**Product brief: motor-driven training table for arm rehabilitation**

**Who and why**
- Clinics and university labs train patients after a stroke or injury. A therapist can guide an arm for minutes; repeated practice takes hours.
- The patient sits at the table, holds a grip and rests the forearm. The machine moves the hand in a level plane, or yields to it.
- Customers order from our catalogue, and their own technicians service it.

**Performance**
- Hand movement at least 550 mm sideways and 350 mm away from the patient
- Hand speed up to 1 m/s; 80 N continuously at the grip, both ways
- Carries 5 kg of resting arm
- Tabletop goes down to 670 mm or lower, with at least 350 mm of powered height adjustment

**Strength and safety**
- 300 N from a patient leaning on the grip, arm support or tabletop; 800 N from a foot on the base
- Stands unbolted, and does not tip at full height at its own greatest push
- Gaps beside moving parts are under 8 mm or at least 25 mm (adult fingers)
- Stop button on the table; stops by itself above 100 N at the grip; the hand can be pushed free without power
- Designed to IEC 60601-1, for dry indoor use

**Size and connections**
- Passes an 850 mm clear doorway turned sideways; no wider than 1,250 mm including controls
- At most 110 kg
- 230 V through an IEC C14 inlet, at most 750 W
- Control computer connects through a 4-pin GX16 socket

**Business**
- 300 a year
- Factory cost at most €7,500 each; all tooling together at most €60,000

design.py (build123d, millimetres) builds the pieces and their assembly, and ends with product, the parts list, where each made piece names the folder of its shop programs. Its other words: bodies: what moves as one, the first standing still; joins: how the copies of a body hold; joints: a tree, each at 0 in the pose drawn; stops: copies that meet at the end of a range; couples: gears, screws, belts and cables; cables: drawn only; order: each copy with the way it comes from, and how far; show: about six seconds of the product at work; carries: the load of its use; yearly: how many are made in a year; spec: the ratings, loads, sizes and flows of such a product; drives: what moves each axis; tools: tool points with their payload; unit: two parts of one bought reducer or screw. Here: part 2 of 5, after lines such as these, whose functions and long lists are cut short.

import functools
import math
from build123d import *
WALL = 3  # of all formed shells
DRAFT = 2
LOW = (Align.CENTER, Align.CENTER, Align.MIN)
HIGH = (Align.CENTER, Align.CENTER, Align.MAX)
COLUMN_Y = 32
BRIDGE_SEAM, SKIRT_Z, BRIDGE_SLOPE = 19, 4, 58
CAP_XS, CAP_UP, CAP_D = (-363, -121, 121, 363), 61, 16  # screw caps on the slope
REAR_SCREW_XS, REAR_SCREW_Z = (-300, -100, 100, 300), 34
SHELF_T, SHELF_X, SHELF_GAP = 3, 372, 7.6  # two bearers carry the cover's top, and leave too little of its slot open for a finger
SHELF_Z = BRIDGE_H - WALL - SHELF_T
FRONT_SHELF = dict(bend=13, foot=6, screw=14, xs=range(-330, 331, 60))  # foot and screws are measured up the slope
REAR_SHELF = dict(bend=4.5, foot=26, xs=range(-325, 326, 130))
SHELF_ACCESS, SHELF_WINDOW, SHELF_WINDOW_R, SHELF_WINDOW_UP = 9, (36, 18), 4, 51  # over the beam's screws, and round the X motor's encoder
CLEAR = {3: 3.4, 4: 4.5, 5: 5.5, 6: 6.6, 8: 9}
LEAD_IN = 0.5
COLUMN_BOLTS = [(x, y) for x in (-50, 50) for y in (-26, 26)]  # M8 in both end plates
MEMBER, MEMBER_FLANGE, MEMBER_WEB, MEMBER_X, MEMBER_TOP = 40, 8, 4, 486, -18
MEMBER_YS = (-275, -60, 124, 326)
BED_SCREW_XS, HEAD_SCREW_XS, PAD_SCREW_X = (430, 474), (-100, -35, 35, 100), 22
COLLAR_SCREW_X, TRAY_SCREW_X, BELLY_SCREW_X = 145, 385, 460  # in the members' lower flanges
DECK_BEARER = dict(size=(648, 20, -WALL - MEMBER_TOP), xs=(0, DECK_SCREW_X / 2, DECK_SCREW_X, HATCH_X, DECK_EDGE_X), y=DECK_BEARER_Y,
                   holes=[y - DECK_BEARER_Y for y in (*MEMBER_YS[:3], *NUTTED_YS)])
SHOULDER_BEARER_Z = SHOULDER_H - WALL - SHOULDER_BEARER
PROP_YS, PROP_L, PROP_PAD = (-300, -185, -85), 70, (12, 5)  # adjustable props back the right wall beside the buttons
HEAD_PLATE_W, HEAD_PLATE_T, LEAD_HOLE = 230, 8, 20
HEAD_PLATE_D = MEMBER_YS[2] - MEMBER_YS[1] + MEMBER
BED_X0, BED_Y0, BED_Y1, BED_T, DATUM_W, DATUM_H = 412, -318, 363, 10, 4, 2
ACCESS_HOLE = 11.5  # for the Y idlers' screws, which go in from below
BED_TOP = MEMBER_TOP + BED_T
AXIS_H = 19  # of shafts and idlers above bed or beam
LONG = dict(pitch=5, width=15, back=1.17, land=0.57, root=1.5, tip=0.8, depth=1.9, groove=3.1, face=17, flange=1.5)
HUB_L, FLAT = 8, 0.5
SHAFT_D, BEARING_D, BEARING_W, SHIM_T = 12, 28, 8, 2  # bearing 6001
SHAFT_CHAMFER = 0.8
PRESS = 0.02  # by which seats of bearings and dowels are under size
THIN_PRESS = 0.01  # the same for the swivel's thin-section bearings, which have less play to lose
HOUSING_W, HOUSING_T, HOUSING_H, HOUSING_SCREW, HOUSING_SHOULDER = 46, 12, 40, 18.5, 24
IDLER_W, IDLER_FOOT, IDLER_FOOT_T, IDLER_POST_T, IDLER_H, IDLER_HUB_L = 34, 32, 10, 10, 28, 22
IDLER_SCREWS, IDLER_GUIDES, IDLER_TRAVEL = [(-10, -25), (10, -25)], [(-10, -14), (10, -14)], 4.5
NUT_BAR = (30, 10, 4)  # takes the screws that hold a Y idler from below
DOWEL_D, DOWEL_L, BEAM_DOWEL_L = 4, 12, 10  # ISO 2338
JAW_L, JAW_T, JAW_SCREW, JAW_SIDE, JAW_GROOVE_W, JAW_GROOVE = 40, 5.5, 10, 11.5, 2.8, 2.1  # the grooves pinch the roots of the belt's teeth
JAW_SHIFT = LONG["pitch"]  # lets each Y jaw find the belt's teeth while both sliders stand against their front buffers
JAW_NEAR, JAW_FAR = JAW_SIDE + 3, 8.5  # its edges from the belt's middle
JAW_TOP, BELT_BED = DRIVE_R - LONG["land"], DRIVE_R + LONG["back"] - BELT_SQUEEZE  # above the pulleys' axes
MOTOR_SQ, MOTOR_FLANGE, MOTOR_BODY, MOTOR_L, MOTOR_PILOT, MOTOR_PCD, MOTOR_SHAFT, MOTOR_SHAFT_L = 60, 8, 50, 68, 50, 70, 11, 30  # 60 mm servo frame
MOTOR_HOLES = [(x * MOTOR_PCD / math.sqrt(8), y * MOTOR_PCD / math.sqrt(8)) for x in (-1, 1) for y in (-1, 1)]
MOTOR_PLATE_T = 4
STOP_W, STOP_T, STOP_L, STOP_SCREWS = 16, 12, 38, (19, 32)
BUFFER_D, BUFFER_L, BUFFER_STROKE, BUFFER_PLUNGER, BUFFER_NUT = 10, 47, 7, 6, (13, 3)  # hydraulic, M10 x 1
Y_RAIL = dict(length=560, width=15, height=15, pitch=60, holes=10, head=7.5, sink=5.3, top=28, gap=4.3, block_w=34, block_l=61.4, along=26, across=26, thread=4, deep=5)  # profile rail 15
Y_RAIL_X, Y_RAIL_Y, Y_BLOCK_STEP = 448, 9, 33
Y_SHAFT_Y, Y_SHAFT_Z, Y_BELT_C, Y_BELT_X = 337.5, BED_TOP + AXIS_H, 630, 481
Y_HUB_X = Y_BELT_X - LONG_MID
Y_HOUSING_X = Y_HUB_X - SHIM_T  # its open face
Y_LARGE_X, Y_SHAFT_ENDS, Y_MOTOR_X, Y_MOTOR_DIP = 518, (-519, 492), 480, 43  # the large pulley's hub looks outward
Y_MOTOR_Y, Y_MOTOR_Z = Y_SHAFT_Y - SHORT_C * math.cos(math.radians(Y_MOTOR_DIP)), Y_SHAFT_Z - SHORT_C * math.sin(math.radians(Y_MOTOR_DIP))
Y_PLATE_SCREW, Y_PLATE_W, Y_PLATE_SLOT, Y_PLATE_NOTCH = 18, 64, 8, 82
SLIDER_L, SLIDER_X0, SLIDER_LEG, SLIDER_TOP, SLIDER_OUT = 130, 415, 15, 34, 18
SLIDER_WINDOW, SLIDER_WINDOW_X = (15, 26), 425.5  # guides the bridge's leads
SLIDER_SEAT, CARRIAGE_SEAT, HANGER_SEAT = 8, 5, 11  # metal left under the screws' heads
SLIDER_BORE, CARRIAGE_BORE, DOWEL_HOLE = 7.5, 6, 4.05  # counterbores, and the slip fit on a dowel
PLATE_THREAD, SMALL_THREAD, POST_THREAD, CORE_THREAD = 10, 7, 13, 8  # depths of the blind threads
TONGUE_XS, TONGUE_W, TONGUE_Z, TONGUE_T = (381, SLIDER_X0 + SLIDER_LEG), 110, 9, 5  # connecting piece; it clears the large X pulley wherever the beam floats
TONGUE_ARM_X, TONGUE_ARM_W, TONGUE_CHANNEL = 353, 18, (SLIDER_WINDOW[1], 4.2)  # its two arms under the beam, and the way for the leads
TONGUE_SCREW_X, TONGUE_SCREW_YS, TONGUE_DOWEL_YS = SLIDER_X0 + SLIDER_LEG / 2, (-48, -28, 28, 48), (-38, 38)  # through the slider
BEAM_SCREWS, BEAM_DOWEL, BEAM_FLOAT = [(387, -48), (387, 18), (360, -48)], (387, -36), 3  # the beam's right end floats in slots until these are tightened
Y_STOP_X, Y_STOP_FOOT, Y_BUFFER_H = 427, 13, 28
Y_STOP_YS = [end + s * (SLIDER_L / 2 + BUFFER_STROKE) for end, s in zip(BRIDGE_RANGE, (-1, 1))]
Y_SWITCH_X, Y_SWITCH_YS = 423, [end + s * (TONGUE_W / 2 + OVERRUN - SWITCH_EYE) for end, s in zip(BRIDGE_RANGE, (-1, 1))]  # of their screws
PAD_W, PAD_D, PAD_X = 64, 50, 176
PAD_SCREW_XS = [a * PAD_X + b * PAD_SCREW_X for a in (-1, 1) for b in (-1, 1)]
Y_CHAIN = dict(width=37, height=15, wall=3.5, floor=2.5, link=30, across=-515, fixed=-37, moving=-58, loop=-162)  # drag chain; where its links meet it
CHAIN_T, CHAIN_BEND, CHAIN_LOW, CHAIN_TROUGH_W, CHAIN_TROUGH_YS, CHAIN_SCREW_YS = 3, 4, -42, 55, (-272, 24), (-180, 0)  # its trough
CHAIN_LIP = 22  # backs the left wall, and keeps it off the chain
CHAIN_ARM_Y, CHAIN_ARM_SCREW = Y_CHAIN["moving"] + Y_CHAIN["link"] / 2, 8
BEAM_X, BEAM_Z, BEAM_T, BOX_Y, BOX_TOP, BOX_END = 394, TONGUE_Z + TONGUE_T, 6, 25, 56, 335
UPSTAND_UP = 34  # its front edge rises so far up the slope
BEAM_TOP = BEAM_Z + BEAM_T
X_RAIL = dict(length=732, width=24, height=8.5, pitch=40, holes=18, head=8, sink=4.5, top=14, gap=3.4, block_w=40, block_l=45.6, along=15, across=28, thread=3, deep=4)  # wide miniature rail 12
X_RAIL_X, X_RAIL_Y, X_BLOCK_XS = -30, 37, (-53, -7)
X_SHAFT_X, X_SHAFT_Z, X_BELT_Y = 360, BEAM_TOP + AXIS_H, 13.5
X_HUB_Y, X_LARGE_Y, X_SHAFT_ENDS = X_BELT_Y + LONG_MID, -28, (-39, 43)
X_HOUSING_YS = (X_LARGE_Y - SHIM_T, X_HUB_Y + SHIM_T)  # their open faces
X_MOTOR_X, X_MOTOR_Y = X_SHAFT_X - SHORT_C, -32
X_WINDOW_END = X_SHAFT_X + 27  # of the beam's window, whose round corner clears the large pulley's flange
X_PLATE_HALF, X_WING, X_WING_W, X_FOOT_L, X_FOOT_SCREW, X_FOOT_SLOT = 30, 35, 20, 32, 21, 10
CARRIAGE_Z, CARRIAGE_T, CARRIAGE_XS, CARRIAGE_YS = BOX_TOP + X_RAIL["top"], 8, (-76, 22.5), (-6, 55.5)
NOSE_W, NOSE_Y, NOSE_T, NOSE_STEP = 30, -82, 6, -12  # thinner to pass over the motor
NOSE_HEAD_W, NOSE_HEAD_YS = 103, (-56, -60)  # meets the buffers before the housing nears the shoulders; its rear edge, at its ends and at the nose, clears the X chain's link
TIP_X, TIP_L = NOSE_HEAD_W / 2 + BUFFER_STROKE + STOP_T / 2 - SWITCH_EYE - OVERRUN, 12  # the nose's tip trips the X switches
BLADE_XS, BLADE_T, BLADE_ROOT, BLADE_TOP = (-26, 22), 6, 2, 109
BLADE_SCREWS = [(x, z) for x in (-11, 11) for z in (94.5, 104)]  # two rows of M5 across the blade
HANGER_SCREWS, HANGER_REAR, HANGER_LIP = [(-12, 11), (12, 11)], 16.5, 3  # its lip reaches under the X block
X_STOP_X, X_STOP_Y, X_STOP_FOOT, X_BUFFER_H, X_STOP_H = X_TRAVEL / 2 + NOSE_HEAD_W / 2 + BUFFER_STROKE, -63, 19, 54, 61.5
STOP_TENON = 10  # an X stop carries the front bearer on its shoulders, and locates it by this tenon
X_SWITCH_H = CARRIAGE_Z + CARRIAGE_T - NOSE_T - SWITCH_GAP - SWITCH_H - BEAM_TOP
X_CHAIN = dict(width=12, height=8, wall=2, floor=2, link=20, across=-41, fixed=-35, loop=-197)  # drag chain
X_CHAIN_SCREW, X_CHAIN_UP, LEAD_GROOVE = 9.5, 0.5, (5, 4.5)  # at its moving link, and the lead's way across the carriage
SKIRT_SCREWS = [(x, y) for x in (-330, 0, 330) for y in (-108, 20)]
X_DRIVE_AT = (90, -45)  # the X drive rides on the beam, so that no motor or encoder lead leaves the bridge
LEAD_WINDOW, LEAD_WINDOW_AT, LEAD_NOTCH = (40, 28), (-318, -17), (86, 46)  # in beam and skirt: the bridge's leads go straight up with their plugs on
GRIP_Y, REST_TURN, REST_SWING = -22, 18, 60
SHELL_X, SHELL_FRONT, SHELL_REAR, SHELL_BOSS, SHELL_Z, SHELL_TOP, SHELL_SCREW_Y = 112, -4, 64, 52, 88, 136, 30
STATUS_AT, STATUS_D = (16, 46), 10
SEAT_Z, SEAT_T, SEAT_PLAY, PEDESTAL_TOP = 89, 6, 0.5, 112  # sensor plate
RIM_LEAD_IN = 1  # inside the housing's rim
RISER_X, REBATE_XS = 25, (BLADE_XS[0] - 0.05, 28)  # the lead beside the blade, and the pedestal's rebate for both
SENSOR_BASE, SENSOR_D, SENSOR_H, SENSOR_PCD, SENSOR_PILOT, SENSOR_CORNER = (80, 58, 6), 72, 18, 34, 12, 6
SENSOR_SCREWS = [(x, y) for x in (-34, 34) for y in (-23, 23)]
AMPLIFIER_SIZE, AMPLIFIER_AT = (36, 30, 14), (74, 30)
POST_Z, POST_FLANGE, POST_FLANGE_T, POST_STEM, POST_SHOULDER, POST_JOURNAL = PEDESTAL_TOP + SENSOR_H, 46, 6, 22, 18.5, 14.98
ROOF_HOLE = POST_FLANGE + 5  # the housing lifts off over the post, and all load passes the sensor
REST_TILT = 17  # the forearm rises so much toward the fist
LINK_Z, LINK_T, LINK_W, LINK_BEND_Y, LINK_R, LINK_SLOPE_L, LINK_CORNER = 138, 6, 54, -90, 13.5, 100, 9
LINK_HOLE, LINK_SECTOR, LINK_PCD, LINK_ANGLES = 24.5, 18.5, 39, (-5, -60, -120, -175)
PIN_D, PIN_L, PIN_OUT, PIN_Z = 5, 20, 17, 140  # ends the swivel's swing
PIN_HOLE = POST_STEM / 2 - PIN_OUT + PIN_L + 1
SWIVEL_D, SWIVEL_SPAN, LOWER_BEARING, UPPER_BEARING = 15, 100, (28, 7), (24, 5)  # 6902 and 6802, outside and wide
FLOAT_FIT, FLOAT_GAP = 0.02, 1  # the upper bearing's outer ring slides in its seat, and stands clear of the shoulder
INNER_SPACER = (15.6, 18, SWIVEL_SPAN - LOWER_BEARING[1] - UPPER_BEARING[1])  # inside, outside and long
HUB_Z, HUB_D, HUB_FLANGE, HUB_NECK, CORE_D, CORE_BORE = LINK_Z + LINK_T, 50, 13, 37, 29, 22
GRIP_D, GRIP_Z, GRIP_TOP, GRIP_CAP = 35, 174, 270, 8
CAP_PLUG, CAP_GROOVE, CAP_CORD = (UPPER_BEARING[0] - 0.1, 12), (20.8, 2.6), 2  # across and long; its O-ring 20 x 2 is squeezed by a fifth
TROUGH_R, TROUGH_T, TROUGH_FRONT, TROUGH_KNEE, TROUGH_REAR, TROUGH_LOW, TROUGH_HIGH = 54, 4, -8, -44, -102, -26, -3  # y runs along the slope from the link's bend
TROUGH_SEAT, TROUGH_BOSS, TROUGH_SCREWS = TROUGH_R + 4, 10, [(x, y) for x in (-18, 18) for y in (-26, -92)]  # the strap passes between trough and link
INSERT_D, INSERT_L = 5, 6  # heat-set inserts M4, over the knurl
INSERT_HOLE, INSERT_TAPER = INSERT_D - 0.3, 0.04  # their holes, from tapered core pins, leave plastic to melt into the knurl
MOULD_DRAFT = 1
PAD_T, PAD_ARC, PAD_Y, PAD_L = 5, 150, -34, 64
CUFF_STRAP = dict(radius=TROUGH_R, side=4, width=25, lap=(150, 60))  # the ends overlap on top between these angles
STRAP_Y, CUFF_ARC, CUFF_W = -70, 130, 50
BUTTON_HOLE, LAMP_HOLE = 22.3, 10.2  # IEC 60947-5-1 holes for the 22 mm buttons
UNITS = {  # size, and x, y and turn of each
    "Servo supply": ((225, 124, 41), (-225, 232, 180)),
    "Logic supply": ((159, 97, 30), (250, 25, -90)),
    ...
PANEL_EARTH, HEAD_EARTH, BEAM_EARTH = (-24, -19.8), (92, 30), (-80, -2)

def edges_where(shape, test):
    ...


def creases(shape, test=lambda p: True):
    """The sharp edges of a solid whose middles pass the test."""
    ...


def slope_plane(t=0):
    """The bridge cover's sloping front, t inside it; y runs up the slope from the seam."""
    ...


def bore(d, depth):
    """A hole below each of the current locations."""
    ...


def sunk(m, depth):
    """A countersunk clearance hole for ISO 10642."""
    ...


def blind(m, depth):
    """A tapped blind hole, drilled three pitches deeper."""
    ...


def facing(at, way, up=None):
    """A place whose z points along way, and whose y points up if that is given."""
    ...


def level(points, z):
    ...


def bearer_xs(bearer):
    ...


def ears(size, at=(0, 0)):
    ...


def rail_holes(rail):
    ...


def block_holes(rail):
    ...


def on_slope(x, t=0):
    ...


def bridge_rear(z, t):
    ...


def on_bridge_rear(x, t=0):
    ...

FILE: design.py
def make_head_plate():
    with BuildPart() as plate:
        with BuildSketch():
            RectangleRounded(HEAD_PLATE_W, HEAD_PLATE_D, 10)
            Circle(LEAD_HOLE / 2, mode=Mode.SUBTRACT)
            with Locations(*COLUMN_BOLTS):
                Circle(CLEAR[8] / 2, mode=Mode.SUBTRACT)
            with Locations(*[(x, y - COLUMN_Y) for x in HEAD_SCREW_XS for y in MEMBER_YS[1:3]]):
                Circle(CLEAR[5] / 2, mode=Mode.SUBTRACT)
            with Locations((HEAD_EARTH[0], HEAD_EARTH[1] - COLUMN_Y)):
                Circle(2, mode=Mode.SUBTRACT)
        extrude(amount=HEAD_PLATE_T)
    return plate.part


def member_section():
    with BuildSketch() as section:
        RectangleRounded(MEMBER, MEMBER, 1)
        RectangleRounded(MEMBER - 2 * MEMBER_WEB, MEMBER - 2 * MEMBER_FLANGE, 2, mode=Mode.SUBTRACT)
    return section.sketch


def member_holes():
    """Thread, x and flange (1 upper, -1 lower) of each tapped hole; all four members are alike."""
    upper = [(5, s * x) for s in (-1, 1) for x in BED_SCREW_XS] + [(4, x) for x in (*bearer_xs(DECK_BEARER), *PAD_SCREW_XS)]
    lower = [(5, x) for x in HEAD_SCREW_XS] + [(4, s * x) for s in (-1, 1) for x in (COLLAR_SCREW_X, TRAY_SCREW_X, BELLY_SCREW_X)]
    return [(m, x, 1) for m, x in upper] + [(m, x, -1) for m, x in lower]


def member_ways():
    """Through these a driver reaches the Y idlers' screws in the first member."""
    x, y = max(on_idler(y_idler_place(1), IDLER_SCREWS), key=lambda at: at[1])
    return [(s * x, y - MEMBER_YS[0], MEMBER / 2) for s in (-1, 1)]


def make_cross_member():
    with BuildPart() as member:
        with BuildSketch(Plane.YZ):
            add(member_section())
        extrude(amount=MEMBER_X, both=True)
        for m, x, side in member_holes():
            with Locations(facing((x, 0, side * MEMBER / 2), (0, 0, side))):
                bore(m, MEMBER_FLANGE + 1)
        with Locations(*member_ways()):
            bore(ACCESS_HOLE, MEMBER)
    return member.part


def y_idler_place(side):
    """The idler bracket on a rail bed; its y points along the axle toward the belt."""
    return Pos(side * (Y_BELT_X - IDLER_HUB_L / 2), Y_SHAFT_Y - Y_BELT_C, BED_TOP) * Rot(0, 0, -side * 90)


def on_idler(place, points, shift=0):
    return [(p.X - shift, p.Y) for at in points for p in [(place * Pos(*at)).position]]


def bed_edge_holes():
    """In the left bed's outer edge, for the chain trough, and in its notch for the motor plate."""
    return [facing((Y_RAIL_X - x, y, -BED_T / 2), (-1, 0, 0)) for x, ys in ((MEMBER_X, CHAIN_SCREW_YS), (Y_MOTOR_X, (Y_MOTOR_Y - Y_PLATE_SCREW, Y_MOTOR_Y + Y_PLATE_SCREW))) for y in ys]


def prop_holes():
    """In the right bed's outer edge."""
    return [facing((MEMBER_X - Y_RAIL_X, y, -BED_T / 2), (1, 0, 0)) for y in PROP_YS]


def rail_bed(side):
    """Carries a Y rail; x = 0 is the rail's middle and z = 0 its seat. The left one has the datum edge, and takes motor, switches and chain; the right rail is set parallel to it."""
    x = lambda table_x: side * (table_x - Y_RAIL_X)
    with BuildPart() as bed:
        with BuildSketch():
            with Locations((x((BED_X0 + MEMBER_X) / 2), (BED_Y0 + BED_Y1) / 2)):
                RectangleRounded(MEMBER_X - BED_X0, BED_Y1 - BED_Y0, 3)
        extrude(amount=-BED_T)
        with Locations(*[(x(sx), y) for sx in BED_SCREW_XS for y in MEMBER_YS]):
            sunk(5, BED_T)
        with Locations(*[(0, Y_RAIL_Y + y) for y in rail_holes(Y_RAIL)], *[(x(Y_HOUSING_X - HOUSING_T / 2), Y_SHAFT_Y + s * HOUSING_SCREW) for s in (-1, 1)]):
            bore(4, BED_T)
        with Locations(*[(x(Y_STOP_X), y + s * d) for y, s in zip(Y_STOP_YS, (-1, 1)) for d in STOP_SCREWS]):
            bore(5, BED_T)
        with Locations(*on_idler(y_idler_place(side), IDLER_SCREWS, side * Y_RAIL_X)):
            bore(CLEAR[5], BED_T)
        with Locations(*on_idler(y_idler_place(side), IDLER_GUIDES, side * Y_RAIL_X)):
            bore(DOWEL_D - PRESS, BED_T)
        if side < 0:
            with Locations(((Y_RAIL["width"] + DATUM_W) / 2, Y_RAIL_Y)):
                Box(DATUM_W, Y_RAIL["length"] - 40, DATUM_H, align=LOW)
            with BuildSketch():
                with Locations((x(Y_MOTOR_X + 10), Y_MOTOR_Y)):
                    RectangleRounded(20, Y_PLATE_NOTCH, 6.5)
            extrude(amount=-BED_T, mode=Mode.SUBTRACT)
            with Locations(*[(x(Y_SWITCH_X), y) for y in Y_SWITCH_YS]):
                bore(3, BED_T)
            with Locations(*bed_edge_holes()):
                blind(4, PLATE_THREAD)
        else:
            with Locations(*prop_holes()):
                blind(5, POST_THREAD)
    return bed.part


def make_left_rail_bed():
    return rail_bed(-1)


def make_right_rail_bed():
    return rail_bed(1)


def make_bearing_pad():
    with BuildPart() as pad:
        with BuildSketch():
            RectangleRounded(PAD_W, PAD_D, 3)
            with GridLocations(1, 2 * HOUSING_SCREW, 1, 2):
                Circle(2, mode=Mode.SUBTRACT)
            with Locations(*[(s * PAD_SCREW_X, MEMBER_YS[3] - Y_SHAFT_Y) for s in (-1, 1)]):
                Circle(CLEAR[4] / 2, mode=Mode.SUBTRACT)
        extrude(amount=BED_T)
    return pad.part


# Drives


def make_bearing_housing():
    """The shaft runs along z, the open face lies on z = 0, and the foot looks toward -y."""
    with BuildPart() as housing:
        with BuildSketch():
            with Locations((0, -AXIS_H)):
                Rectangle(HOUSING_W, HOUSING_H, align=(Align.CENTER, Align.MIN))
        extrude(amount=-HOUSING_T)
        bore(BEARING_D - PRESS, BEARING_W)
        bore(HOUSING_SHOULDER, HOUSING_T)
        Cone((BEARING_D - PRESS) / 2, (BEARING_D - PRESS) / 2 + LEAD_IN, LEAD_IN, align=HIGH, mode=Mode.SUBTRACT)
        with Locations(*[facing((s * HOUSING_SCREW, HOUSING_H - AXIS_H, -HOUSING_T / 2), (0, 1, 0)) for s in (-1, 1)]):
            bore(CLEAR[4], HOUSING_H)
    return housing.part


def make_cross_shaft():
    """Along z; the flats for the pulleys' set screws look toward y."""
    with BuildPart() as shaft:
        with BuildSketch(Plane.XY.offset(Y_SHAFT_ENDS[0])):
            Circle(SHAFT_D / 2)
        extrude(amount=Y_SHAFT_ENDS[1] - Y_SHAFT_ENDS[0])
        chamfer(shaft.edges().filter_by(GeomType.CIRCLE), SHAFT_CHAMFER)
        with Locations(*[facing((0, SHAFT_D / 2 - FLAT, s * (Y_HUB_X + 30)), (0, 1, 0), (0, 0, 1)) for s in (-1, 1)]):
            Box(SHAFT_D, 60, 1, align=LOW, mode=Mode.SUBTRACT)
    return shaft.part


def make_x_shaft():
    """Along z; the flat between its bearings looks toward y."""
    with BuildPart() as shaft:
        with BuildSketch(Plane.XY.offset(X_SHAFT_ENDS[0])):
            Circle(SHAFT_D / 2)
        extrude(amount=X_SHAFT_ENDS[1] - X_SHAFT_ENDS[0])
        chamfer(shaft.edges().filter_by(GeomType.CIRCLE), SHAFT_CHAMFER)
        with Locations((0, SHAFT_D / 2 - FLAT, X_LARGE_Y)):
            Box(SHAFT_D, 1, X_HUB_Y - X_LARGE_Y, align=(Align.CENTER, Align.MIN, Align.MIN), mode=Mode.SUBTRACT)
    return shaft.part


def make_idler_bracket():
    """The idler sits on the face y = 0. The slots tighten the belt, and two dowels keep the bracket from turning under its pull."""
    with BuildPart() as bracket:
        Box(IDLER_W, IDLER_FOOT, IDLER_FOOT_T, align=(Align.CENTER, Align.MAX, Align.MIN))
        Box(IDLER_W, IDLER_POST_T, IDLER_H, align=(Align.CENTER, Align.MAX, Align.MIN))
        with BuildSketch():
            with Locations(*IDLER_SCREWS):
                SlotCenterToCenter(IDLER_TRAVEL, CLEAR[5])
            with Locations(*IDLER_GUIDES):
                SlotCenterToCenter(IDLER_TRAVEL, DOWEL_HOLE)
        extrude(amount=IDLER_FOOT_T, mode=Mode.SUBTRACT)
        with Locations(facing((0, 0, AXIS_H), (0, 1, 0))):
            bore(CLEAR[6], IDLER_POST_T)
    return bracket.part


def make_nut_bar():
    with BuildPart() as bar:
        with BuildSketch():
            RectangleRounded(*NUT_BAR[:2], 2)
            with Locations(*[(x, 0) for x, _ in IDLER_SCREWS]):
                Circle(2.5, mode=Mode.SUBTRACT)
        extrude(amount=NUT_BAR[2])
    return bar.part


def make_belt_jaw():
    """The belt runs along x over y = 0, its teeth in the grooves."""
    with BuildPart() as jaw:
        with Locations((0, -JAW_NEAR)):
            Box(JAW_L, JAW_NEAR + JAW_FAR, JAW_T, align=(Align.CENTER, Align.MIN, Align.MAX))
        with BuildSketch():
            with Locations((0, LONG["width"] / 2)):
                with GridLocations(LONG["pitch"], 1, round(JAW_L / LONG["pitch"]), 1):
                    SlotCenterToCenter(2 * LONG["width"], JAW_GROOVE_W, rotation=90)
        extrude(amount=-JAW_GROOVE, mode=Mode.SUBTRACT)
        with Locations((-JAW_SCREW, -JAW_SIDE), (JAW_SCREW, -JAW_SIDE)):
            bore(3, JAW_T)
    return jaw.part


def make_belt_hanger():
    """Hangs under the carriage at z = 0 and presses the belt into the jaw."""
    drop, bed = (CARRIAGE_Z - X_SHAFT_Z - z for z in (JAW_TOP, BELT_BED))
    with BuildPart() as hanger:
        with Locations((0, X_BELT_Y - JAW_NEAR)):
            Box(JAW_L, HANGER_REAR - X_BELT_Y + JAW_NEAR, bed, align=(Align.CENTER, Align.MIN, Align.MAX))
            Box(JAW_L, JAW_NEAR - JAW_FAR, drop, align=(Align.CENTER, Align.MIN, Align.MAX))
        with Locations((0, X_BELT_Y, -bed)):
            Box(JAW_L, LONG["width"], HANGER_LIP, align=LOW)
        with Locations(*[(s * JAW_SCREW, X_BELT_Y - JAW_SIDE) for s in (-1, 1)]):
            bore(CLEAR[3], drop)
        with BuildSketch():  # the jaw's screws sit in open pockets
            with Locations(*[(s * JAW_SCREW, X_BELT_Y - JAW_SIDE - 5) for s in (-1, 1)]):
                SlotCenterToCenter(10, 7, rotation=90)
        extrude(amount=HANGER_SEAT - drop, mode=Mode.SUBTRACT)
        with Locations(*HANGER_SCREWS):
            bore(3, drop)
    return hanger.part


def make_y_slider():
    """For the right side, and turned round for the left; x = 0 is the rail's middle and z = 0 the top of its blocks."""
    seat = BED_TOP + Y_RAIL["top"]
    inner, top, belt = SLIDER_X0 - Y_RAIL_X, SLIDER_TOP - seat, Y_BELT_X - Y_RAIL_X
    with BuildPart() as slider:
        with Locations((inner, 0, top)):
            Box(SLIDER_OUT - inner, SLIDER_L, top, align=(Align.MIN, Align.CENTER, Align.MAX))
            Box(SLIDER_LEG, SLIDER_L, SLIDER_TOP - BEAM_Z, align=(Align.MIN, Align.CENTER, Align.MAX))
            Box(belt - JAW_FAR - inner, JAW_L, SLIDER_TOP - Y_SHAFT_Z - JAW_TOP, align=(Align.MIN, Align.CENTER, Align.MAX))
            Box(belt + JAW_FAR - inner, JAW_L, SLIDER_TOP - Y_SHAFT_Z - BELT_BED, align=(Align.MIN, Align.CENTER, Align.MAX))
        fillet(edges_where(slider.part, lambda p, d: abs(d.Z) > 0.99 and abs(p.X - SLIDER_OUT) < 0.1 and abs(abs(p.Y) - JAW_L / 2) < 0.1 and p.Z > top / 2), 4.5)
        with BuildSketch(Plane.XY.offset(top)):  # way for the bridge's leads
            with Locations((SLIDER_WINDOW_X - Y_RAIL_X, 0)):
                RectangleRounded(*SLIDER_WINDOW, 3.2)
        extrude(amount=BEAM_Z - SLIDER_TOP, mode=Mode.SUBTRACT)
        with Locations(*[(x, s * Y_BLOCK_STEP + y, top) for s in (-1, 1) for y, x in block_holes(Y_RAIL)]):
            bore(CLEAR[4], top)
            bore(SLIDER_BORE, top - SLIDER_SEAT)
        with BuildSketch():
            with Locations(*[(belt - JAW_SIDE, s * JAW_SCREW) for s in (-1, 1)]):
                SlotCenterToCenter(JAW_SHIFT, CLEAR[3], rotation=90)
        extrude(amount=top, mode=Mode.SUBTRACT)
        with Locations(*[(0, s * CHAIN_ARM_SCREW - CHAIN_ARM_Y, top) for s in (-1, 1)]):  # used on the left side
            bore(4, top)
        with Locations(*[(TONGUE_SCREW_X - Y_RAIL_X, y, top) for y in TONGUE_SCREW_YS]):
            bore(CLEAR[5], SLIDER_TOP - BEAM_Z)
        with Locations(*[(TONGUE_SCREW_X - Y_RAIL_X, y, top) for y in TONGUE_DOWEL_YS]):
            bore(DOWEL_HOLE, SLIDER_TOP - BEAM_Z)
    return slider.part


def tongue_plan():
    inner, outer = TONGUE_XS
    with BuildSketch() as plan:
        with Locations((inner, 0)):
            Rectangle(outer - inner, TONGUE_W, align=(Align.MIN, Align.CENTER))
        with Locations(*[(TONGUE_ARM_X, s * (TONGUE_W - TONGUE_ARM_W) / 2) for s in (-1, 1)]):
            Rectangle(inner - TONGUE_ARM_X, TONGUE_ARM_W, align=(Align.MIN, Align.CENTER))
        fillet(plan.vertices(), 3)
    return plan.sketch


def make_connecting_piece():
    """Passes the shoulder's slot and lies flat under both slider and beam; for the right side, and turned round for the left. x = 0 is its row of screws from the slider."""
    with BuildPart() as tongue:
        with BuildSketch():
            with Locations((-TONGUE_SCREW_X, 0)):
                add(tongue_plan())
        extrude(amount=TONGUE_T)
        with Locations((-TONGUE_SCREW_X, 0, TONGUE_T)):
            with Locations((TONGUE_XS[0], 0)):
                Box(TONGUE_XS[1] - TONGUE_XS[0], *TONGUE_CHANNEL, align=(Align.MIN, Align.CENTER, Align.MAX), mode=Mode.SUBTRACT)
            with Locations(*[(x, s * y) for x, y in BEAM_SCREWS for s in (-1, 1)], *[(TONGUE_SCREW_X, y) for y in TONGUE_SCREW_YS]):
                bore(5, TONGUE_T)
            with Locations(*[(BEAM_DOWEL[0], s * BEAM_DOWEL[1]) for s in (-1, 1)], *[(TONGUE_SCREW_X, y) for y in TONGUE_DOWEL_YS]):
                bore(DOWEL_D - PRESS, TONGUE_T)
    return tongue.part


def stop_block(foot, axis, height, ledge=0):
    """The buffer's nose lies in the face x = 0, and the foot behind it. An X stop has a ledge for its switch at this y; a Y stop carries the shoulder bearer."""
    with BuildPart() as block:
        Box(STOP_L, STOP_W, foot, align=(Align.MIN, Align.CENTER, Align.MIN))
        Box(STOP_T, STOP_W, height, align=(Align.MIN, Align.CENTER, Align.MIN))
        fillet(edges_where(block.part, lambda p, d: abs(d.Y) > 0.99 and abs(p.X - STOP_T) + abs(p.Z - foot) < 0.1), 2)
        if ledge:
            with Locations(*[(STOP_T / 2, s * (STOP_W + STOP_TENON) / 2, SHELF_Z - BEAM_TOP) for s in (-1, 1)]):
                Box(STOP_T, STOP_W, SHELF_T, align=LOW, mode=Mode.SUBTRACT)
            with Locations((STOP_T / 2, ledge, X_SWITCH_H)):
                Box(STOP_T, STOP_W, X_SWITCH_H, align=HIGH)
                blind(3, SMALL_THREAD)
        else:
            with Locations((STOP_T / 2, 0, height)):
                blind(4, PLATE_THREAD)
        with Locations(*[(x, 0, foot + 2) for x in STOP_SCREWS]):
            bore(CLEAR[5], foot + 2)
        with Locations(facing((0, 0, axis), (-1, 0, 0))):
            bore(BUFFER_D, STOP_T)
    return block.part


def make_y_stop():
    return stop_block(Y_STOP_FOOT, Y_BUFFER_H, SHOULDER_BEARER_Z - BED_TOP)


def make_left_x_stop():
    return stop_block(X_STOP_FOOT, X_BUFFER_H, X_STOP_H, STOP_W)


def make_right_x_stop():
    return stop_block(X_STOP_FOOT, X_BUFFER_H, X_STOP_H, -STOP_W)


def link_holes(chain):
    """Along a drag chain's end link, from where the chain meets it."""
    return [chain["link"] / 4, 3 * chain["link"] / 4]


def chain_trough_line():
    """Middle line of the trough, from its lip to the bed's edge; the first size runs outward and the second upward."""
    lip = CHAIN_TROUGH_W - CHAIN_T / 2
    return [(lip, CHAIN_LIP), (lip, CHAIN_T / 2), (CHAIN_T / 2, CHAIN_T / 2), (CHAIN_T / 2, BED_TOP - CHAIN_LOW)]


def make_chain_trough():
    """Lies along x; the Y chain's lower run rolls out on it."""
    with BuildPart() as trough:
        with BuildSketch(Plane.YZ.offset(CHAIN_TROUGH_YS[0])):
            add(bent_strip(chain_trough_line(), CHAIN_T, CHAIN_BEND))
        extrude(amount=CHAIN_TROUGH_YS[1] - CHAIN_TROUGH_YS[0], dir=(1, 0, 0))
        with Locations(*[facing((x, CHAIN_T, BED_TOP - BED_T / 2 - CHAIN_LOW), (0, 1, 0)) for x in CHAIN_SCREW_YS]):
            bore(CLEAR[4], CHAIN_T)
        with Locations(*[(Y_CHAIN["fixed"] + x, -Y_CHAIN["across"] - MEMBER_X, CHAIN_T) for x in link_holes(Y_CHAIN)]):
            bore(3, CHAIN_T)
    return trough.part


def make_chain_arm():
    """Reaches from the left slider, at x = 0, over the belt to the Y chain."""
    reach = Y_CHAIN["across"] + Y_RAIL_X
    with BuildPart() as arm:
        with BuildSketch():
            with Locations((CHAIN_ARM_SCREW, 0)):
                RectangleRounded(CHAIN_ARM_SCREW - reach + Y_CHAIN["width"] / 2, Y_CHAIN["link"], 3, align=(Align.MAX, Align.CENTER))
            with GridLocations(1, 2 * CHAIN_ARM_SCREW, 1, 2):
                Circle(CLEAR[4] / 2, mode=Mode.SUBTRACT)
            with Locations(*[(reach, y - Y_CHAIN["link"] / 2) for y in link_holes(Y_CHAIN)]):
                Circle(1.5, mode=Mode.SUBTRACT)
        extrude(amount=CHAIN_T)
    return arm.part

def y_plate_outline():
    rise = BED_TOP - Y_MOTOR_Z
    with BuildSketch() as outline:
        with Locations((0, (rise - Y_PLATE_W / 2) / 2)):
            RectangleRounded(Y_PLATE_W, rise + Y_PLATE_W / 2, 4)
        Circle(MOTOR_PILOT / 2 + 0.15, mode=Mode.SUBTRACT)
        with Locations(*[(s * Y_PLATE_SCREW, rise - BED_T / 2) for s in (-1, 1)]):
            SlotOverall(Y_PLATE_SLOT, CLEAR[4], mode=Mode.SUBTRACT)
    return outline.sketch


def make_y_motor_plate():
    with BuildPart() as plate:
        extrude(y_plate_outline(), amount=MOTOR_PLATE_T)
        with Locations(*level(MOTOR_HOLES, MOTOR_PLATE_T)):
            bore(4, MOTOR_PLATE_T)
    return plate.part


def x_bracket_wall():
    """The flat part of the X motor bracket, round the motor's axis; its wings end where they are bent."""
    bend = 2 * MOTOR_PLATE_T - AXIS_H
    with BuildSketch() as wall:
        RectangleRounded(2 * X_PLATE_HALF, 2 * X_PLATE_HALF, 3)
        with Locations((0, bend)):
            Rectangle(2 * (X_WING + X_WING_W), 32, align=(Align.CENTER, Align.MIN))
        fillet(wall.vertices().filter_by_position(Axis.Y, bend + 31, bend + 33), 3)
        with Locations(*[(s * (X_PLATE_HALF + X_WING) / 2, bend - 3) for s in (-1, 1)]):
            SlotOverall(16, X_WING - X_PLATE_HALF, rotation=90, mode=Mode.SUBTRACT)  # bend reliefs
        Circle(MOTOR_PILOT / 2 + 0.15, mode=Mode.SUBTRACT)
    return wall.sketch


def make_x_motor_bracket():
    """The motor's flange lies on z = 0; the feet are bent back along the motor."""
    t, bend = MOTOR_PLATE_T, 2 * MOTOR_PLATE_T - AXIS_H
    with BuildPart() as bracket:
        extrude(x_bracket_wall(), amount=t)
        for x in (X_WING, -X_WING - X_WING_W):
            with BuildSketch(Plane.YZ.offset(x)):
                with Locations((bend, -t)):
                    Circle(2 * t)
                    Circle(t, mode=Mode.SUBTRACT)
                    Rectangle(2 * t, 2 * t, align=(Align.MAX, Align.MIN), mode=Mode.INTERSECT)
                with Locations((-AXIS_H, -t)):
                    Rectangle(t, X_FOOT_L - t, align=(Align.MIN, Align.MAX))
            extrude(amount=X_WING_W)
        with BuildSketch(Plane.XZ.offset(AXIS_H)):
            with Locations(*[(s * (X_WING + X_WING_W / 2), -X_FOOT_SCREW) for s in (-1, 1)]):
                SlotOverall(X_FOOT_SLOT, CLEAR[5])
        extrude(amount=-t, mode=Mode.SUBTRACT)
        with Locations(*level(MOTOR_HOLES, t)):
            bore(4, t)
    return bracket.part


# Bridge


def up_slope(up, t):
    """The y and z of a point so far up the bridge's slope, and t inside it."""
    return tuple(slope_plane(t).from_local_coords((0, up, 0)))[1:]


def across_slope(z, t):
    """The y and z of the point at this height that lies t inside the bridge's slope."""
    y0, z0 = up_slope(0, t)
    return y0 + (z - z0) / math.tan(math.radians(BRIDGE_SLOPE)), z


def beam_section(stock=0):
    """A base plate with an upstand along its front and a box along its rear; both lean with the cover, and take its bearers."""
    seat = WALL + SHELF_T + 0.02
    rear = lambda z, t=0: (bridge_rear(z, seat + t), z)
    upstand = [across_slope(BEAM_TOP, seat + BEAM_T), up_slope(UPSTAND_UP, seat + BEAM_T), up_slope(UPSTAND_UP, seat), across_slope(BEAM_TOP, seat)]
    with BuildSketch() as section:
        Polygon((upstand[-1][0], BEAM_Z), rear(BEAM_Z), rear(BOX_TOP + stock), (BOX_Y, BOX_TOP + stock), (BOX_Y, BEAM_TOP), *upstand, align=None)
        with BuildSketch(mode=Mode.SUBTRACT) as hollow:
            Polygon((BOX_Y + 4, BEAM_TOP), rear(BEAM_TOP, 6), rear(BOX_TOP - 7, 6), (BOX_Y + 4, BOX_TOP - 7), align=None)
            fillet(hollow.vertices(), 2)
    return section.sketch


def front_shelf_screws(t):
    return [slope_plane(t).location * Pos(x, FRONT_SHELF["screw"]) for x in FRONT_SHELF["xs"]]


def x_drive_ears():
    return [(X_DRIVE_AT[0] + y, X_DRIVE_AT[1]) for _, y in ears(UNITS["Servo drive"][0])]


def x_idler_place():
    return Pos(-X_SHAFT_X, X_BELT_Y - IDLER_HUB_L / 2, BEAM_TOP)


def make_bridge_beam():
    with BuildPart() as beam:
        with BuildSketch(Plane.YZ):
            add(beam_section())
        extrude(amount=BEAM_X, both=True)
        with Locations((BOX_END, 0, BEAM_TOP)):  # seat of the rear bearing housing
            Box(BEAM_X - BOX_END, 4 * BOX_Y + 40, BOX_TOP, align=(Align.MIN, Align.CENTER, Align.MIN), mode=Mode.SUBTRACT)
        with BuildSketch(Plane.XY.offset(BEAM_TOP)) as window:  # for motor and reduction belt
            x0, x1, y0, y1 = X_MOTOR_X - 35, X_MOTOR_X + 34, X_MOTOR_Y - MOTOR_L - 2, X_HOUSING_YS[0]
            Polygon((x0, y0), (x1, y0), (x1, y1), (X_WINDOW_END, y1), (X_WINDOW_END, 1), (x0, 1), align=None)
            fillet(window.vertices(), 5.5)
            with Locations(LEAD_WINDOW_AT):
                RectangleRounded(*LEAD_WINDOW, 5.5)
            with Locations(*BEAM_SCREWS):
                SlotCenterToCenter(BEAM_FLOAT, CLEAR[5])
            with Locations(BEAM_DOWEL):
                SlotCenterToCenter(BEAM_FLOAT, DOWEL_HOLE)
        extrude(amount=-BEAM_T, mode=Mode.SUBTRACT)
        with Locations(*[(X_RAIL_X + x, X_RAIL_Y, BOX_TOP) for x in rail_holes(X_RAIL)]):
            bore(4, 8)
        with Locations((0, 0, BEAM_TOP)):
            with Locations(*[(-x, y) for x, y in BEAM_SCREWS]):
                sunk(5, BEAM_T)
            with Locations((-BEAM_DOWEL[0], BEAM_DOWEL[1])):
                bore(DOWEL_HOLE, BEAM_T)
            tapped = [(X_SHAFT_X + s * HOUSING_SCREW, y + way * HOUSING_T / 2) for s in (-1, 1) for y, way in zip(X_HOUSING_YS, (-1, 1))]
            with Locations(*tapped, *x_drive_ears(), BEAM_EARTH):
                bore(4, BEAM_T)
            with Locations(*[(s * (X_STOP_X + x), X_STOP_Y) for s in (-1, 1) for x in STOP_SCREWS]):
                bore(5, BEAM_T)
            with Locations(*[(X_MOTOR_X + s * (X_WING + X_WING_W / 2), X_MOTOR_Y - X_FOOT_SCREW) for s in (-1, 1)], *on_idler(x_idler_place(), IDLER_SCREWS)):
                bore(5, BEAM_T)
            with Locations(*on_idler(x_idler_place(), IDLER_GUIDES)):
                bore(DOWEL_D - PRESS, BEAM_T)
            with Locations(*SKIRT_SCREWS, *[(X_CHAIN["fixed"] + x, X_CHAIN["across"]) for x in link_holes(X_CHAIN)]):
                bore(3, BEAM_T)
        with Locations(*[on_bridge_rear(x, WALL + SHELF_T) for x in (*REAR_SCREW_XS, *REAR_SHELF["xs"])], *front_shelf_screws(WALL + SHELF_T)):
            bore(3, BEAM_T + 1)
    return beam.part


def bent_strip(points, t, r):
    """The side view of a strip of thickness t whose middle line turns at these points, with inner radius r."""
    with BuildSketch() as side:
        with BuildLine():
            FilletPolyline(*points, radius=r + t / 2)
        trace(line_width=t)
    return side.sketch


def front_shelf_line():
    """Middle line of the front bearer, in y and z: from the slot to the brow, and down the slope."""
    z, t = SHELF_Z + SHELF_T / 2, WALL + SHELF_T / 2
    return [(-SHELF_GAP / 2, z), across_slope(z, t), up_slope(FRONT_SHELF["foot"], t)]


def rear_shelf_line():
    z, t = SHELF_Z + SHELF_T / 2, WALL + SHELF_T / 2
    return [(SHELF_GAP / 2, z), *[(bridge_rear(height, t), height) for height in (z, REAR_SHELF["foot"])]]


def shelf_openings():
    """In the front bearer's top: over the beam's inner screws, and round the X stops' tenons and the buffers' nuts."""
    with BuildSketch() as openings:
        with Locations(BEAM_SCREWS[-1]):
            Circle(SHELF_ACCESS / 2)
        with Locations((X_STOP_X - 1.5, X_STOP_Y)):
            RectangleRounded(STOP_T + BUFFER_NUT[1] + 3, STOP_TENON + 0.3, 1, align=(Align.MIN, Align.CENTER))
        mirror(about=Plane.YZ)
    return openings.sketch


def make_front_cover_bearer():
    """Lies under the cover's slope and top, over the reduction belt and its pulleys."""
    with BuildPart() as bearer:
        with BuildSketch(Plane.YZ):
            add(bent_strip(front_shelf_line(), SHELF_T, FRONT_SHELF["bend"]))
        extrude(amount=SHELF_X, both=True)
        with BuildSketch(Plane.XY.offset(SHELF_Z)):
            add(shelf_openings())
        extrude(amount=SHELF_T, mode=Mode.SUBTRACT)
        with BuildSketch(slope_plane(WALL)):
            with Locations((X_MOTOR_X, SHELF_WINDOW_UP)):
                RectangleRounded(*SHELF_WINDOW, SHELF_WINDOW_R)
        extrude(amount=-SHELF_T, mode=Mode.SUBTRACT)
        with Locations(*front_shelf_screws(WALL)):
            sunk(3, SHELF_T)
        with Locations(*[on_slope(x, WALL) for x in CAP_XS]):
            bore(3, SHELF_T)
    return bearer.part


def make_rear_cover_bearer():
    with BuildPart() as bearer:
        with BuildSketch(Plane.YZ):
            add(bent_strip(rear_shelf_line(), SHELF_T, REAR_SHELF["bend"]))
        extrude(amount=SHELF_X, both=True)
        with Locations(*[on_bridge_rear(x, WALL) for x in REAR_SHELF["xs"]]):
            sunk(3, 2 * SHELF_T)
        with Locations(*[on_bridge_rear(x, WALL - 1) for x in REAR_SCREW_XS]):
            bore(CLEAR[3], 2 * SHELF_T)
    return bearer.part


def nose_holes():
    return [facing((-NOSE_W / 2, X_CHAIN["across"] + s * X_CHAIN_SCREW, CARRIAGE_T - NOSE_T / 2), (-1, 0, 0)) for s in (-1, 1)]


def blade_holes(t=0):
    """In the blade's rear face, or t before it, from the deck."""
    return [facing((x, BLADE_T / 2 - t, z), (0, 1, 0)) for x, z in BLADE_SCREWS]


def make_carriage():
    """z = 0 lies on the X blocks; the blade rises through the bridge's slot."""
    (left, right), (front, rear), nose, head = CARRIAGE_XS, CARRIAGE_YS, NOSE_W / 2, NOSE_HEAD_W / 2
    side = [(TIP_X, NOSE_Y), (TIP_X, NOSE_Y + TIP_L - head + TIP_X), (head, NOSE_Y + TIP_L), (head, NOSE_HEAD_YS[0]), (nose, NOSE_HEAD_YS[1]), (nose, front)]
    with BuildPart() as carriage:
        Box(-2 * left, -2 * NOSE_Y, CARRIAGE_T, align=LOW)
        with BuildSketch():
            with Locations((sum(BLADE_XS) / 2, 0)):
                SlotOverall(BLADE_XS[1] - BLADE_XS[0], BLADE_T)
        extrude(amount=BLADE_TOP - CARRIAGE_Z)
        fillet(carriage.faces().filter_by(Plane.XY).sort_by(Axis.Z)[1].inner_wires()[0].edges(), BLADE_ROOT)
        with BuildSketch() as plan:
            Polygon(*side, (right, front), (right, rear), (left, rear), (left, front), *[(-x, y) for x, y in side[::-1]], align=None)
            fillet([v for v in plan.vertices() if abs(v.X) > nose + 1], 2)
            fillet([v for v in plan.vertices() if abs(v.X) < nose + 1 and NOSE_Y + 1 < v.Y < front + 1], 4.5)
        extrude(amount=BLADE_TOP - CARRIAGE_Z, dir=(0, 0, 1), mode=Mode.INTERSECT)
        with Locations((0, NOSE_STEP)):
            Box(2 * NOSE_HEAD_W, -NOSE_Y, CARRIAGE_T - NOSE_T, align=(Align.CENTER, Align.MAX, Align.MIN), mode=Mode.SUBTRACT)
        with Locations(*[(bx + x, X_RAIL_Y + y, CARRIAGE_T) for bx in X_BLOCK_XS for x, y in block_holes(X_RAIL)], *level(HANGER_SCREWS, CARRIAGE_T)):
            bore(CLEAR[3], CARRIAGE_T)
            bore(CARRIAGE_BORE, CARRIAGE_T - CARRIAGE_SEAT)
        with Locations(*[Pos(0, 0, -CARRIAGE_Z) * place for place in blade_holes()]):
            bore(CLEAR[5], BLADE_T)
        with Locations((0, X_CHAIN["across"], CARRIAGE_T)):
            Box(NOSE_W, *LEAD_GROOVE, align=HIGH, mode=Mode.SUBTRACT)
        with Locations(*nose_holes()):
            blind(3, SMALL_THREAD)
    return carriage.part


# Handle


def housing_plan(inset):
    with BuildSketch() as plan:
        with Locations((0, (SHELL_FRONT + SHELL_REAR) / 2)):
            RectangleRounded(2 * (SHELL_X - inset), SHELL_REAR - SHELL_FRONT - 2 * inset, 6 - inset)
        with Locations((0, GRIP_Y)):
            Circle(SHELL_BOSS - inset)
        fillet([v for v in plan.vertices() if abs(v.X) < SHELL_BOSS and abs(v.Y - SHELL_FRONT - inset) < 0.1], 10 + inset)
    return plan.sketch


def housing_fixings(end, nose, z):
    """One at each end, and one in the nose that keeps the housing from tipping."""
    return [facing((s * end, SHELL_SCREW_Y, z), (s, 0, 0)) for s in (-1, 1)] + [facing((0, GRIP_Y - nose, z), (0, -1, 0))]


def sensor_plate_ends():
    return housing_fixings(SHELL_X - WALL - SEAT_PLAY, SHELL_BOSS - WALL - SEAT_PLAY, SEAT_T / 2)


def rebate_plan():
    """Takes the blade, and lies open to the rear for the driver."""
    with BuildSketch() as plan:
        with Locations((REBATE_XS[0], -BLADE_T / 2)):
            RectangleRounded(REBATE_XS[1] - REBATE_XS[0], 2 * SHELL_REAR, BLADE_T / 2, align=(Align.MIN, Align.MIN))
    return plan.sketch


def sensor_plan():
    with BuildSketch() as plan:
        RectangleRounded(*SENSOR_BASE[:2], SENSOR_CORNER)
        Circle(SENSOR_D / 2)
        fillet([v for v in plan.vertices() if abs(math.hypot(v.X, v.Y) - SENSOR_D / 2) < 0.01 and abs(v.Y) > 1], 9)
    return plan.sketch


def make_sensor_plate():
    """Its pedestal sits on the blade's top edge, is bolted to the blade's face, and carries the sensor."""
    with BuildPart() as plate:
        extrude(housing_plan(WALL + SEAT_PLAY), amount=SEAT_T, dir=(0, 0, 1))
        with BuildSketch():
            with Locations((0, GRIP_Y)):
                add(sensor_plan())
        extrude(amount=PEDESTAL_TOP - SEAT_Z)
        extrude(rebate_plan(), amount=BLADE_TOP - SEAT_Z, dir=(0, 0, 1), mode=Mode.SUBTRACT)
        with Locations(*[Pos(0, 0, -SEAT_Z) * place for place in blade_holes(BLADE_T)]):
            blind(5, POST_THREAD)
        with Locations(*[(x, GRIP_Y + y, PEDESTAL_TOP - SEAT_Z) for x, y in SENSOR_SCREWS]):
            blind(5, PLATE_THREAD + 2)
        with Locations(*level(ears(AMPLIFIER_SIZE, AMPLIFIER_AT), SEAT_T)):
            bore(3, SEAT_T)
        with Locations(*sensor_plate_ends()):
            blind(3, SMALL_THREAD)
    return plate.part


def housing_solid(t):
    with BuildPart() as solid:
        extrude(housing_plan(t), amount=SHELL_TOP - SHELL_Z - t, dir=(0, 0, 1), taper=MOULD_DRAFT)
        fillet(solid.faces().sort_by(Axis.Z)[-1].edges(), 3.5 - t)
    return solid.part


def housing_moulding():
    with BuildPart() as housing:
        add(housing_solid(0))
        add(housing_solid(WALL), mode=Mode.SUBTRACT)
        chamfer(housing.faces().sort_by(Axis.Z)[0].inner_wires()[0].edges(), RIM_LEAD_IN)
        with Locations((0, GRIP_Y, SHELL_TOP - SHELL_Z)):
            bore(ROOF_HOLE, WALL)
        with Locations((*STATUS_AT, SHELL_TOP - SHELL_Z)):
            bore(LAMP_HOLE, WALL)
    return housing.part


def housing_ends():
    return housing_fixings(SHELL_X - 0.03, SHELL_BOSS - 0.03, SEAT_Z + SEAT_T / 2 - SHELL_Z)


def make_carriage_housing():
    with BuildPart() as housing:
        add(housing_moulding())
        with Locations(*housing_ends()):
            bore(CLEAR[3], WALL + 1)
    return housing.part


def post_profile():
    """Radius and height, from the pilot in the sensor to the journal's end."""
    seat = HUB_Z - POST_Z
    top, pilot, journal = seat + SWIVEL_SPAN - 0.2, SENSOR_PILOT / 2 - 0.02, POST_JOURNAL / 2
    return [(pilot - LEAD_IN, -2), (pilot, LEAD_IN - 2), (pilot, 0), (POST_FLANGE / 2, 0), (POST_FLANGE / 2, POST_FLANGE_T), (POST_STEM / 2, POST_FLANGE_T), (POST_STEM / 2, seat - 0.5),
            (POST_SHOULDER / 2, seat - 0.5), (POST_SHOULDER / 2, seat), (journal, seat), (journal, top - LEAD_IN), (journal - LEAD_IN, top)]


def pin_place():
    return facing((0, POST_STEM / 2, PIN_Z - POST_Z), (0, 1, 0))


def make_swivel_post():
    profile = post_profile()
    with BuildPart() as post:
        with BuildSketch(Plane.XZ):
            Polygon((0, profile[0][1]), *profile, (0, profile[-1][1]), align=None)
        revolve()
        with Locations((0, 0, profile[-1][1])):
            blind(6, POST_THREAD)
        with Locations((0, 0, POST_FLANGE_T)):
            with PolarLocations(SENSOR_PCD / 2, 4, 45):
                sunk(4, POST_FLANGE_T)
        with Locations(pin_place()):
            bore(PIN_D - PRESS, PIN_HOLE)
    return post.part


def core_profile():
    """Radius and height of the grip core's outside, from the link up."""
    neck, top = GRIP_Z - HUB_Z, GRIP_TOP - HUB_Z
    return [(HUB_D / 2, 0), (HUB_D / 2, HUB_FLANGE), (HUB_NECK / 2, HUB_FLANGE + 9), (HUB_NECK / 2, neck), (CORE_D / 2, neck), (CORE_D / 2, top - LEAD_IN), (CORE_D / 2 - LEAD_IN, top)]


def core_seats():
    """Radius and height of the bore from below, and from above, where a lead-in also takes the cap's O-ring."""
    top, (low, low_w), (high, high_w) = GRIP_TOP - HUB_Z, LOWER_BEARING, UPPER_BEARING
    lower, upper = (low - THIN_PRESS) / 2, (high + FLOAT_FIT) / 2
    return ([(lower + LEAD_IN, 0), (lower, LEAD_IN), (lower, low_w), (HOUSING_SHOULDER / 2, low_w), (HOUSING_SHOULDER / 2, low_w + 2)],
            [(upper + LEAD_IN, top), (upper, top - 3 * LEAD_IN), (upper, SWIVEL_SPAN - high_w - FLOAT_GAP)])


def link_screws():
    return [(LINK_PCD / 2 * math.cos(math.radians(a)), LINK_PCD / 2 * math.sin(math.radians(a))) for a in LINK_ANGLES]


def make_grip_core():
    profile, (lower, upper) = core_profile(), core_seats()
    with BuildPart() as core:
        with BuildSketch(Plane.XZ):
            Polygon(*profile, *upper, (CORE_BORE / 2, upper[-1][1]), (CORE_BORE / 2, lower[-1][1]), *lower[::-1], align=None)
        revolve()
        with Locations(*[facing((x, y, 0), (0, 0, -1)) for x, y in link_screws()]):
            blind(4, CORE_THREAD)
    return core.part


def make_inner_spacer():
    inside, outside, length = INNER_SPACER
    with BuildPart() as spacer:
        Cylinder(outside / 2, length, align=LOW)
        Hole(inside / 2)
    return spacer.part


def make_grip_sleeve():
    with BuildPart() as sleeve:
        Cylinder(GRIP_D / 2, GRIP_TOP - GRIP_Z, align=LOW)
        Cylinder(CORE_D / 2, GRIP_TOP - GRIP_Z, align=LOW, mode=Mode.SUBTRACT)
    return sleeve.part


def make_grip_cap():
    with BuildPart() as cap:
        Cylinder(GRIP_D / 2, GRIP_CAP, align=LOW)
        fillet(cap.edges().sort_by(Axis.Z)[-1], GRIP_CAP / 2)
        Cylinder(CAP_PLUG[0] / 2, CAP_PLUG[1], align=HIGH)
        chamfer(cap.edges().sort_by(Axis.Z)[0], LEAD_IN)
        with BuildSketch(Plane.XY.offset(-CAP_PLUG[1] / 2)):
            Circle(GRIP_D / 2)
            Circle(CAP_GROOVE[0] / 2, mode=Mode.SUBTRACT)
        extrude(amount=CAP_GROOVE[1] / 2, both=True, mode=Mode.SUBTRACT)
    return cap.part


LINK_SLOPE = Pos(0, LINK_BEND_Y, LINK_T) * Rot(REST_TILT, 0, 0)  # the link's upper face beyond its bend


def link_line():
    """Middle line of the bent link, in y and height."""
    bend, end = (LINK_SLOPE * Pos(0, y, -LINK_T / 2) for y in (-LINK_T / 2 * math.tan(math.radians(REST_TILT / 2)), -LINK_SLOPE_L))
    return [(LINK_W / 2, LINK_T / 2), *[(place.position.Y, place.position.Z) for place in (bend, end)]]


def link_outline(end):
    """The link from above, with the sector in which the post's pin swings."""
    with BuildSketch() as sector:
        Circle(LINK_SECTOR)
        back = PIN_D / 2 / math.sin(math.radians(REST_SWING))
        reach = 3 * LINK_SECTOR
        Polygon((0, -back), (reach * math.tan(math.radians(REST_SWING)), reach - back), (-reach * math.tan(math.radians(REST_SWING)), reach - back), align=None, mode=Mode.INTERSECT)
    with BuildSketch() as outline:
        Rectangle(LINK_W, -end, align=(Align.CENTER, Align.MAX))
        Circle(LINK_W / 2)
        Circle(LINK_HOLE / 2, mode=Mode.SUBTRACT)
        add(sector.sketch, mode=Mode.SUBTRACT)
    return outline.sketch


def make_rest_link():
    with BuildPart() as link:
        with BuildSketch(Plane.YZ):
            add(bent_strip(link_line(), LINK_T, LINK_R))
        extrude(amount=LINK_W, both=True)
        extrude(link_outline(LINK_BEND_Y - LINK_SLOPE_L), amount=LINK_SLOPE_L, both=True, mode=Mode.INTERSECT)
        fillet(link.edges().filter_by(Axis(LINK_SLOPE)).sort_by(Axis.Y)[:2], LINK_CORNER)
        with Locations(*[facing((x, y, 0), (0, 0, -1)) for x, y in link_screws()]):
            sunk(4, LINK_T)
        with Locations(*[LINK_SLOPE * Pos(x, y) for x, y in TROUGH_SCREWS]):
            bore(CLEAR[4], LINK_T)
    return link.part


def trough_side(grow=0):
    """The trough from the side, its ends carried on by grow; its sides rise toward the elbow."""
    lean = 2 * TROUGH_R * math.tan(math.radians(DRAFT))
    front, rear = TROUGH_FRONT + grow, TROUGH_REAR - grow
    with BuildPart() as side:
        with BuildSketch(Plane.YZ) as view:
            Polygon((front - lean, TROUGH_LOW - 2 * TROUGH_R), (front, TROUGH_LOW), *([(TROUGH_FRONT, TROUGH_LOW)] if grow else []), (TROUGH_KNEE, TROUGH_HIGH), (rear, TROUGH_HIGH), (rear + lean, TROUGH_HIGH - 2 * TROUGH_R), align=None)
            fillet(view.vertices().filter_by_position(Axis.X, TROUGH_KNEE - 1, TROUGH_KNEE + 1), 40)
        extrude(amount=2 * TROUGH_R, both=True)
    return side.part


def trough_bore(radius):
    with BuildPart() as barrel:
        with BuildSketch(Plane.XZ):
            Circle(radius)
        extrude(amount=-2 * TROUGH_REAR, both=True)
    return barrel.part


def make_forearm_trough():
    """Its axis lies along y at z = 0; four bosses with inserts stand on the link."""
    with BuildPart() as trough:
        add(trough_side())
        add(trough_bore(TROUGH_R), mode=Mode.INTERSECT)
        with BuildSketch(Plane.XY.offset(-TROUGH_SEAT)):
            with Locations(*TROUGH_SCREWS):
                Circle(TROUGH_BOSS / 2)
        extrude(amount=11, taper=-MOULD_DRAFT)
        add(trough_bore(TROUGH_R - TROUGH_T), mode=Mode.SUBTRACT)
        fillet(creases(trough.part, lambda p: abs(math.hypot(p.X, p.Z) - TROUGH_R) < 0.01 and any(math.dist((p.X, p.Y), at) < TROUGH_BOSS / 2 + 1 for at in TROUGH_SCREWS)), 0.8)
        with Locations(*[facing((x, y, -TROUGH_SEAT), (0, 0, -1)) for x, y in TROUGH_SCREWS]):
            Cone(INSERT_HOLE / 2 - INSERT_TAPER, INSERT_HOLE / 2 + INSERT_TAPER, INSERT_L + 1, align=HIGH, mode=Mode.SUBTRACT)
    return trough.part


def rolled(radius, t, arc, width):
    """A strip rolled about z to this outer radius, from x on."""
    with BuildPart() as strip:
        with BuildSketch(Plane.XZ):
            with Locations((radius, 0)):
                Rectangle(t, width, align=(Align.MAX, Align.MIN))
        revolve(revolution_arc=arc)
    return strip.part


def make_trough_pad():
    return rolled(TROUGH_R - TROUGH_T, PAD_T, PAD_ARC, PAD_L)


def make_cuff_pad():
    return rolled(lap_radius(CUFF_STRAP), PAD_T, CUFF_ARC, CUFF_W)
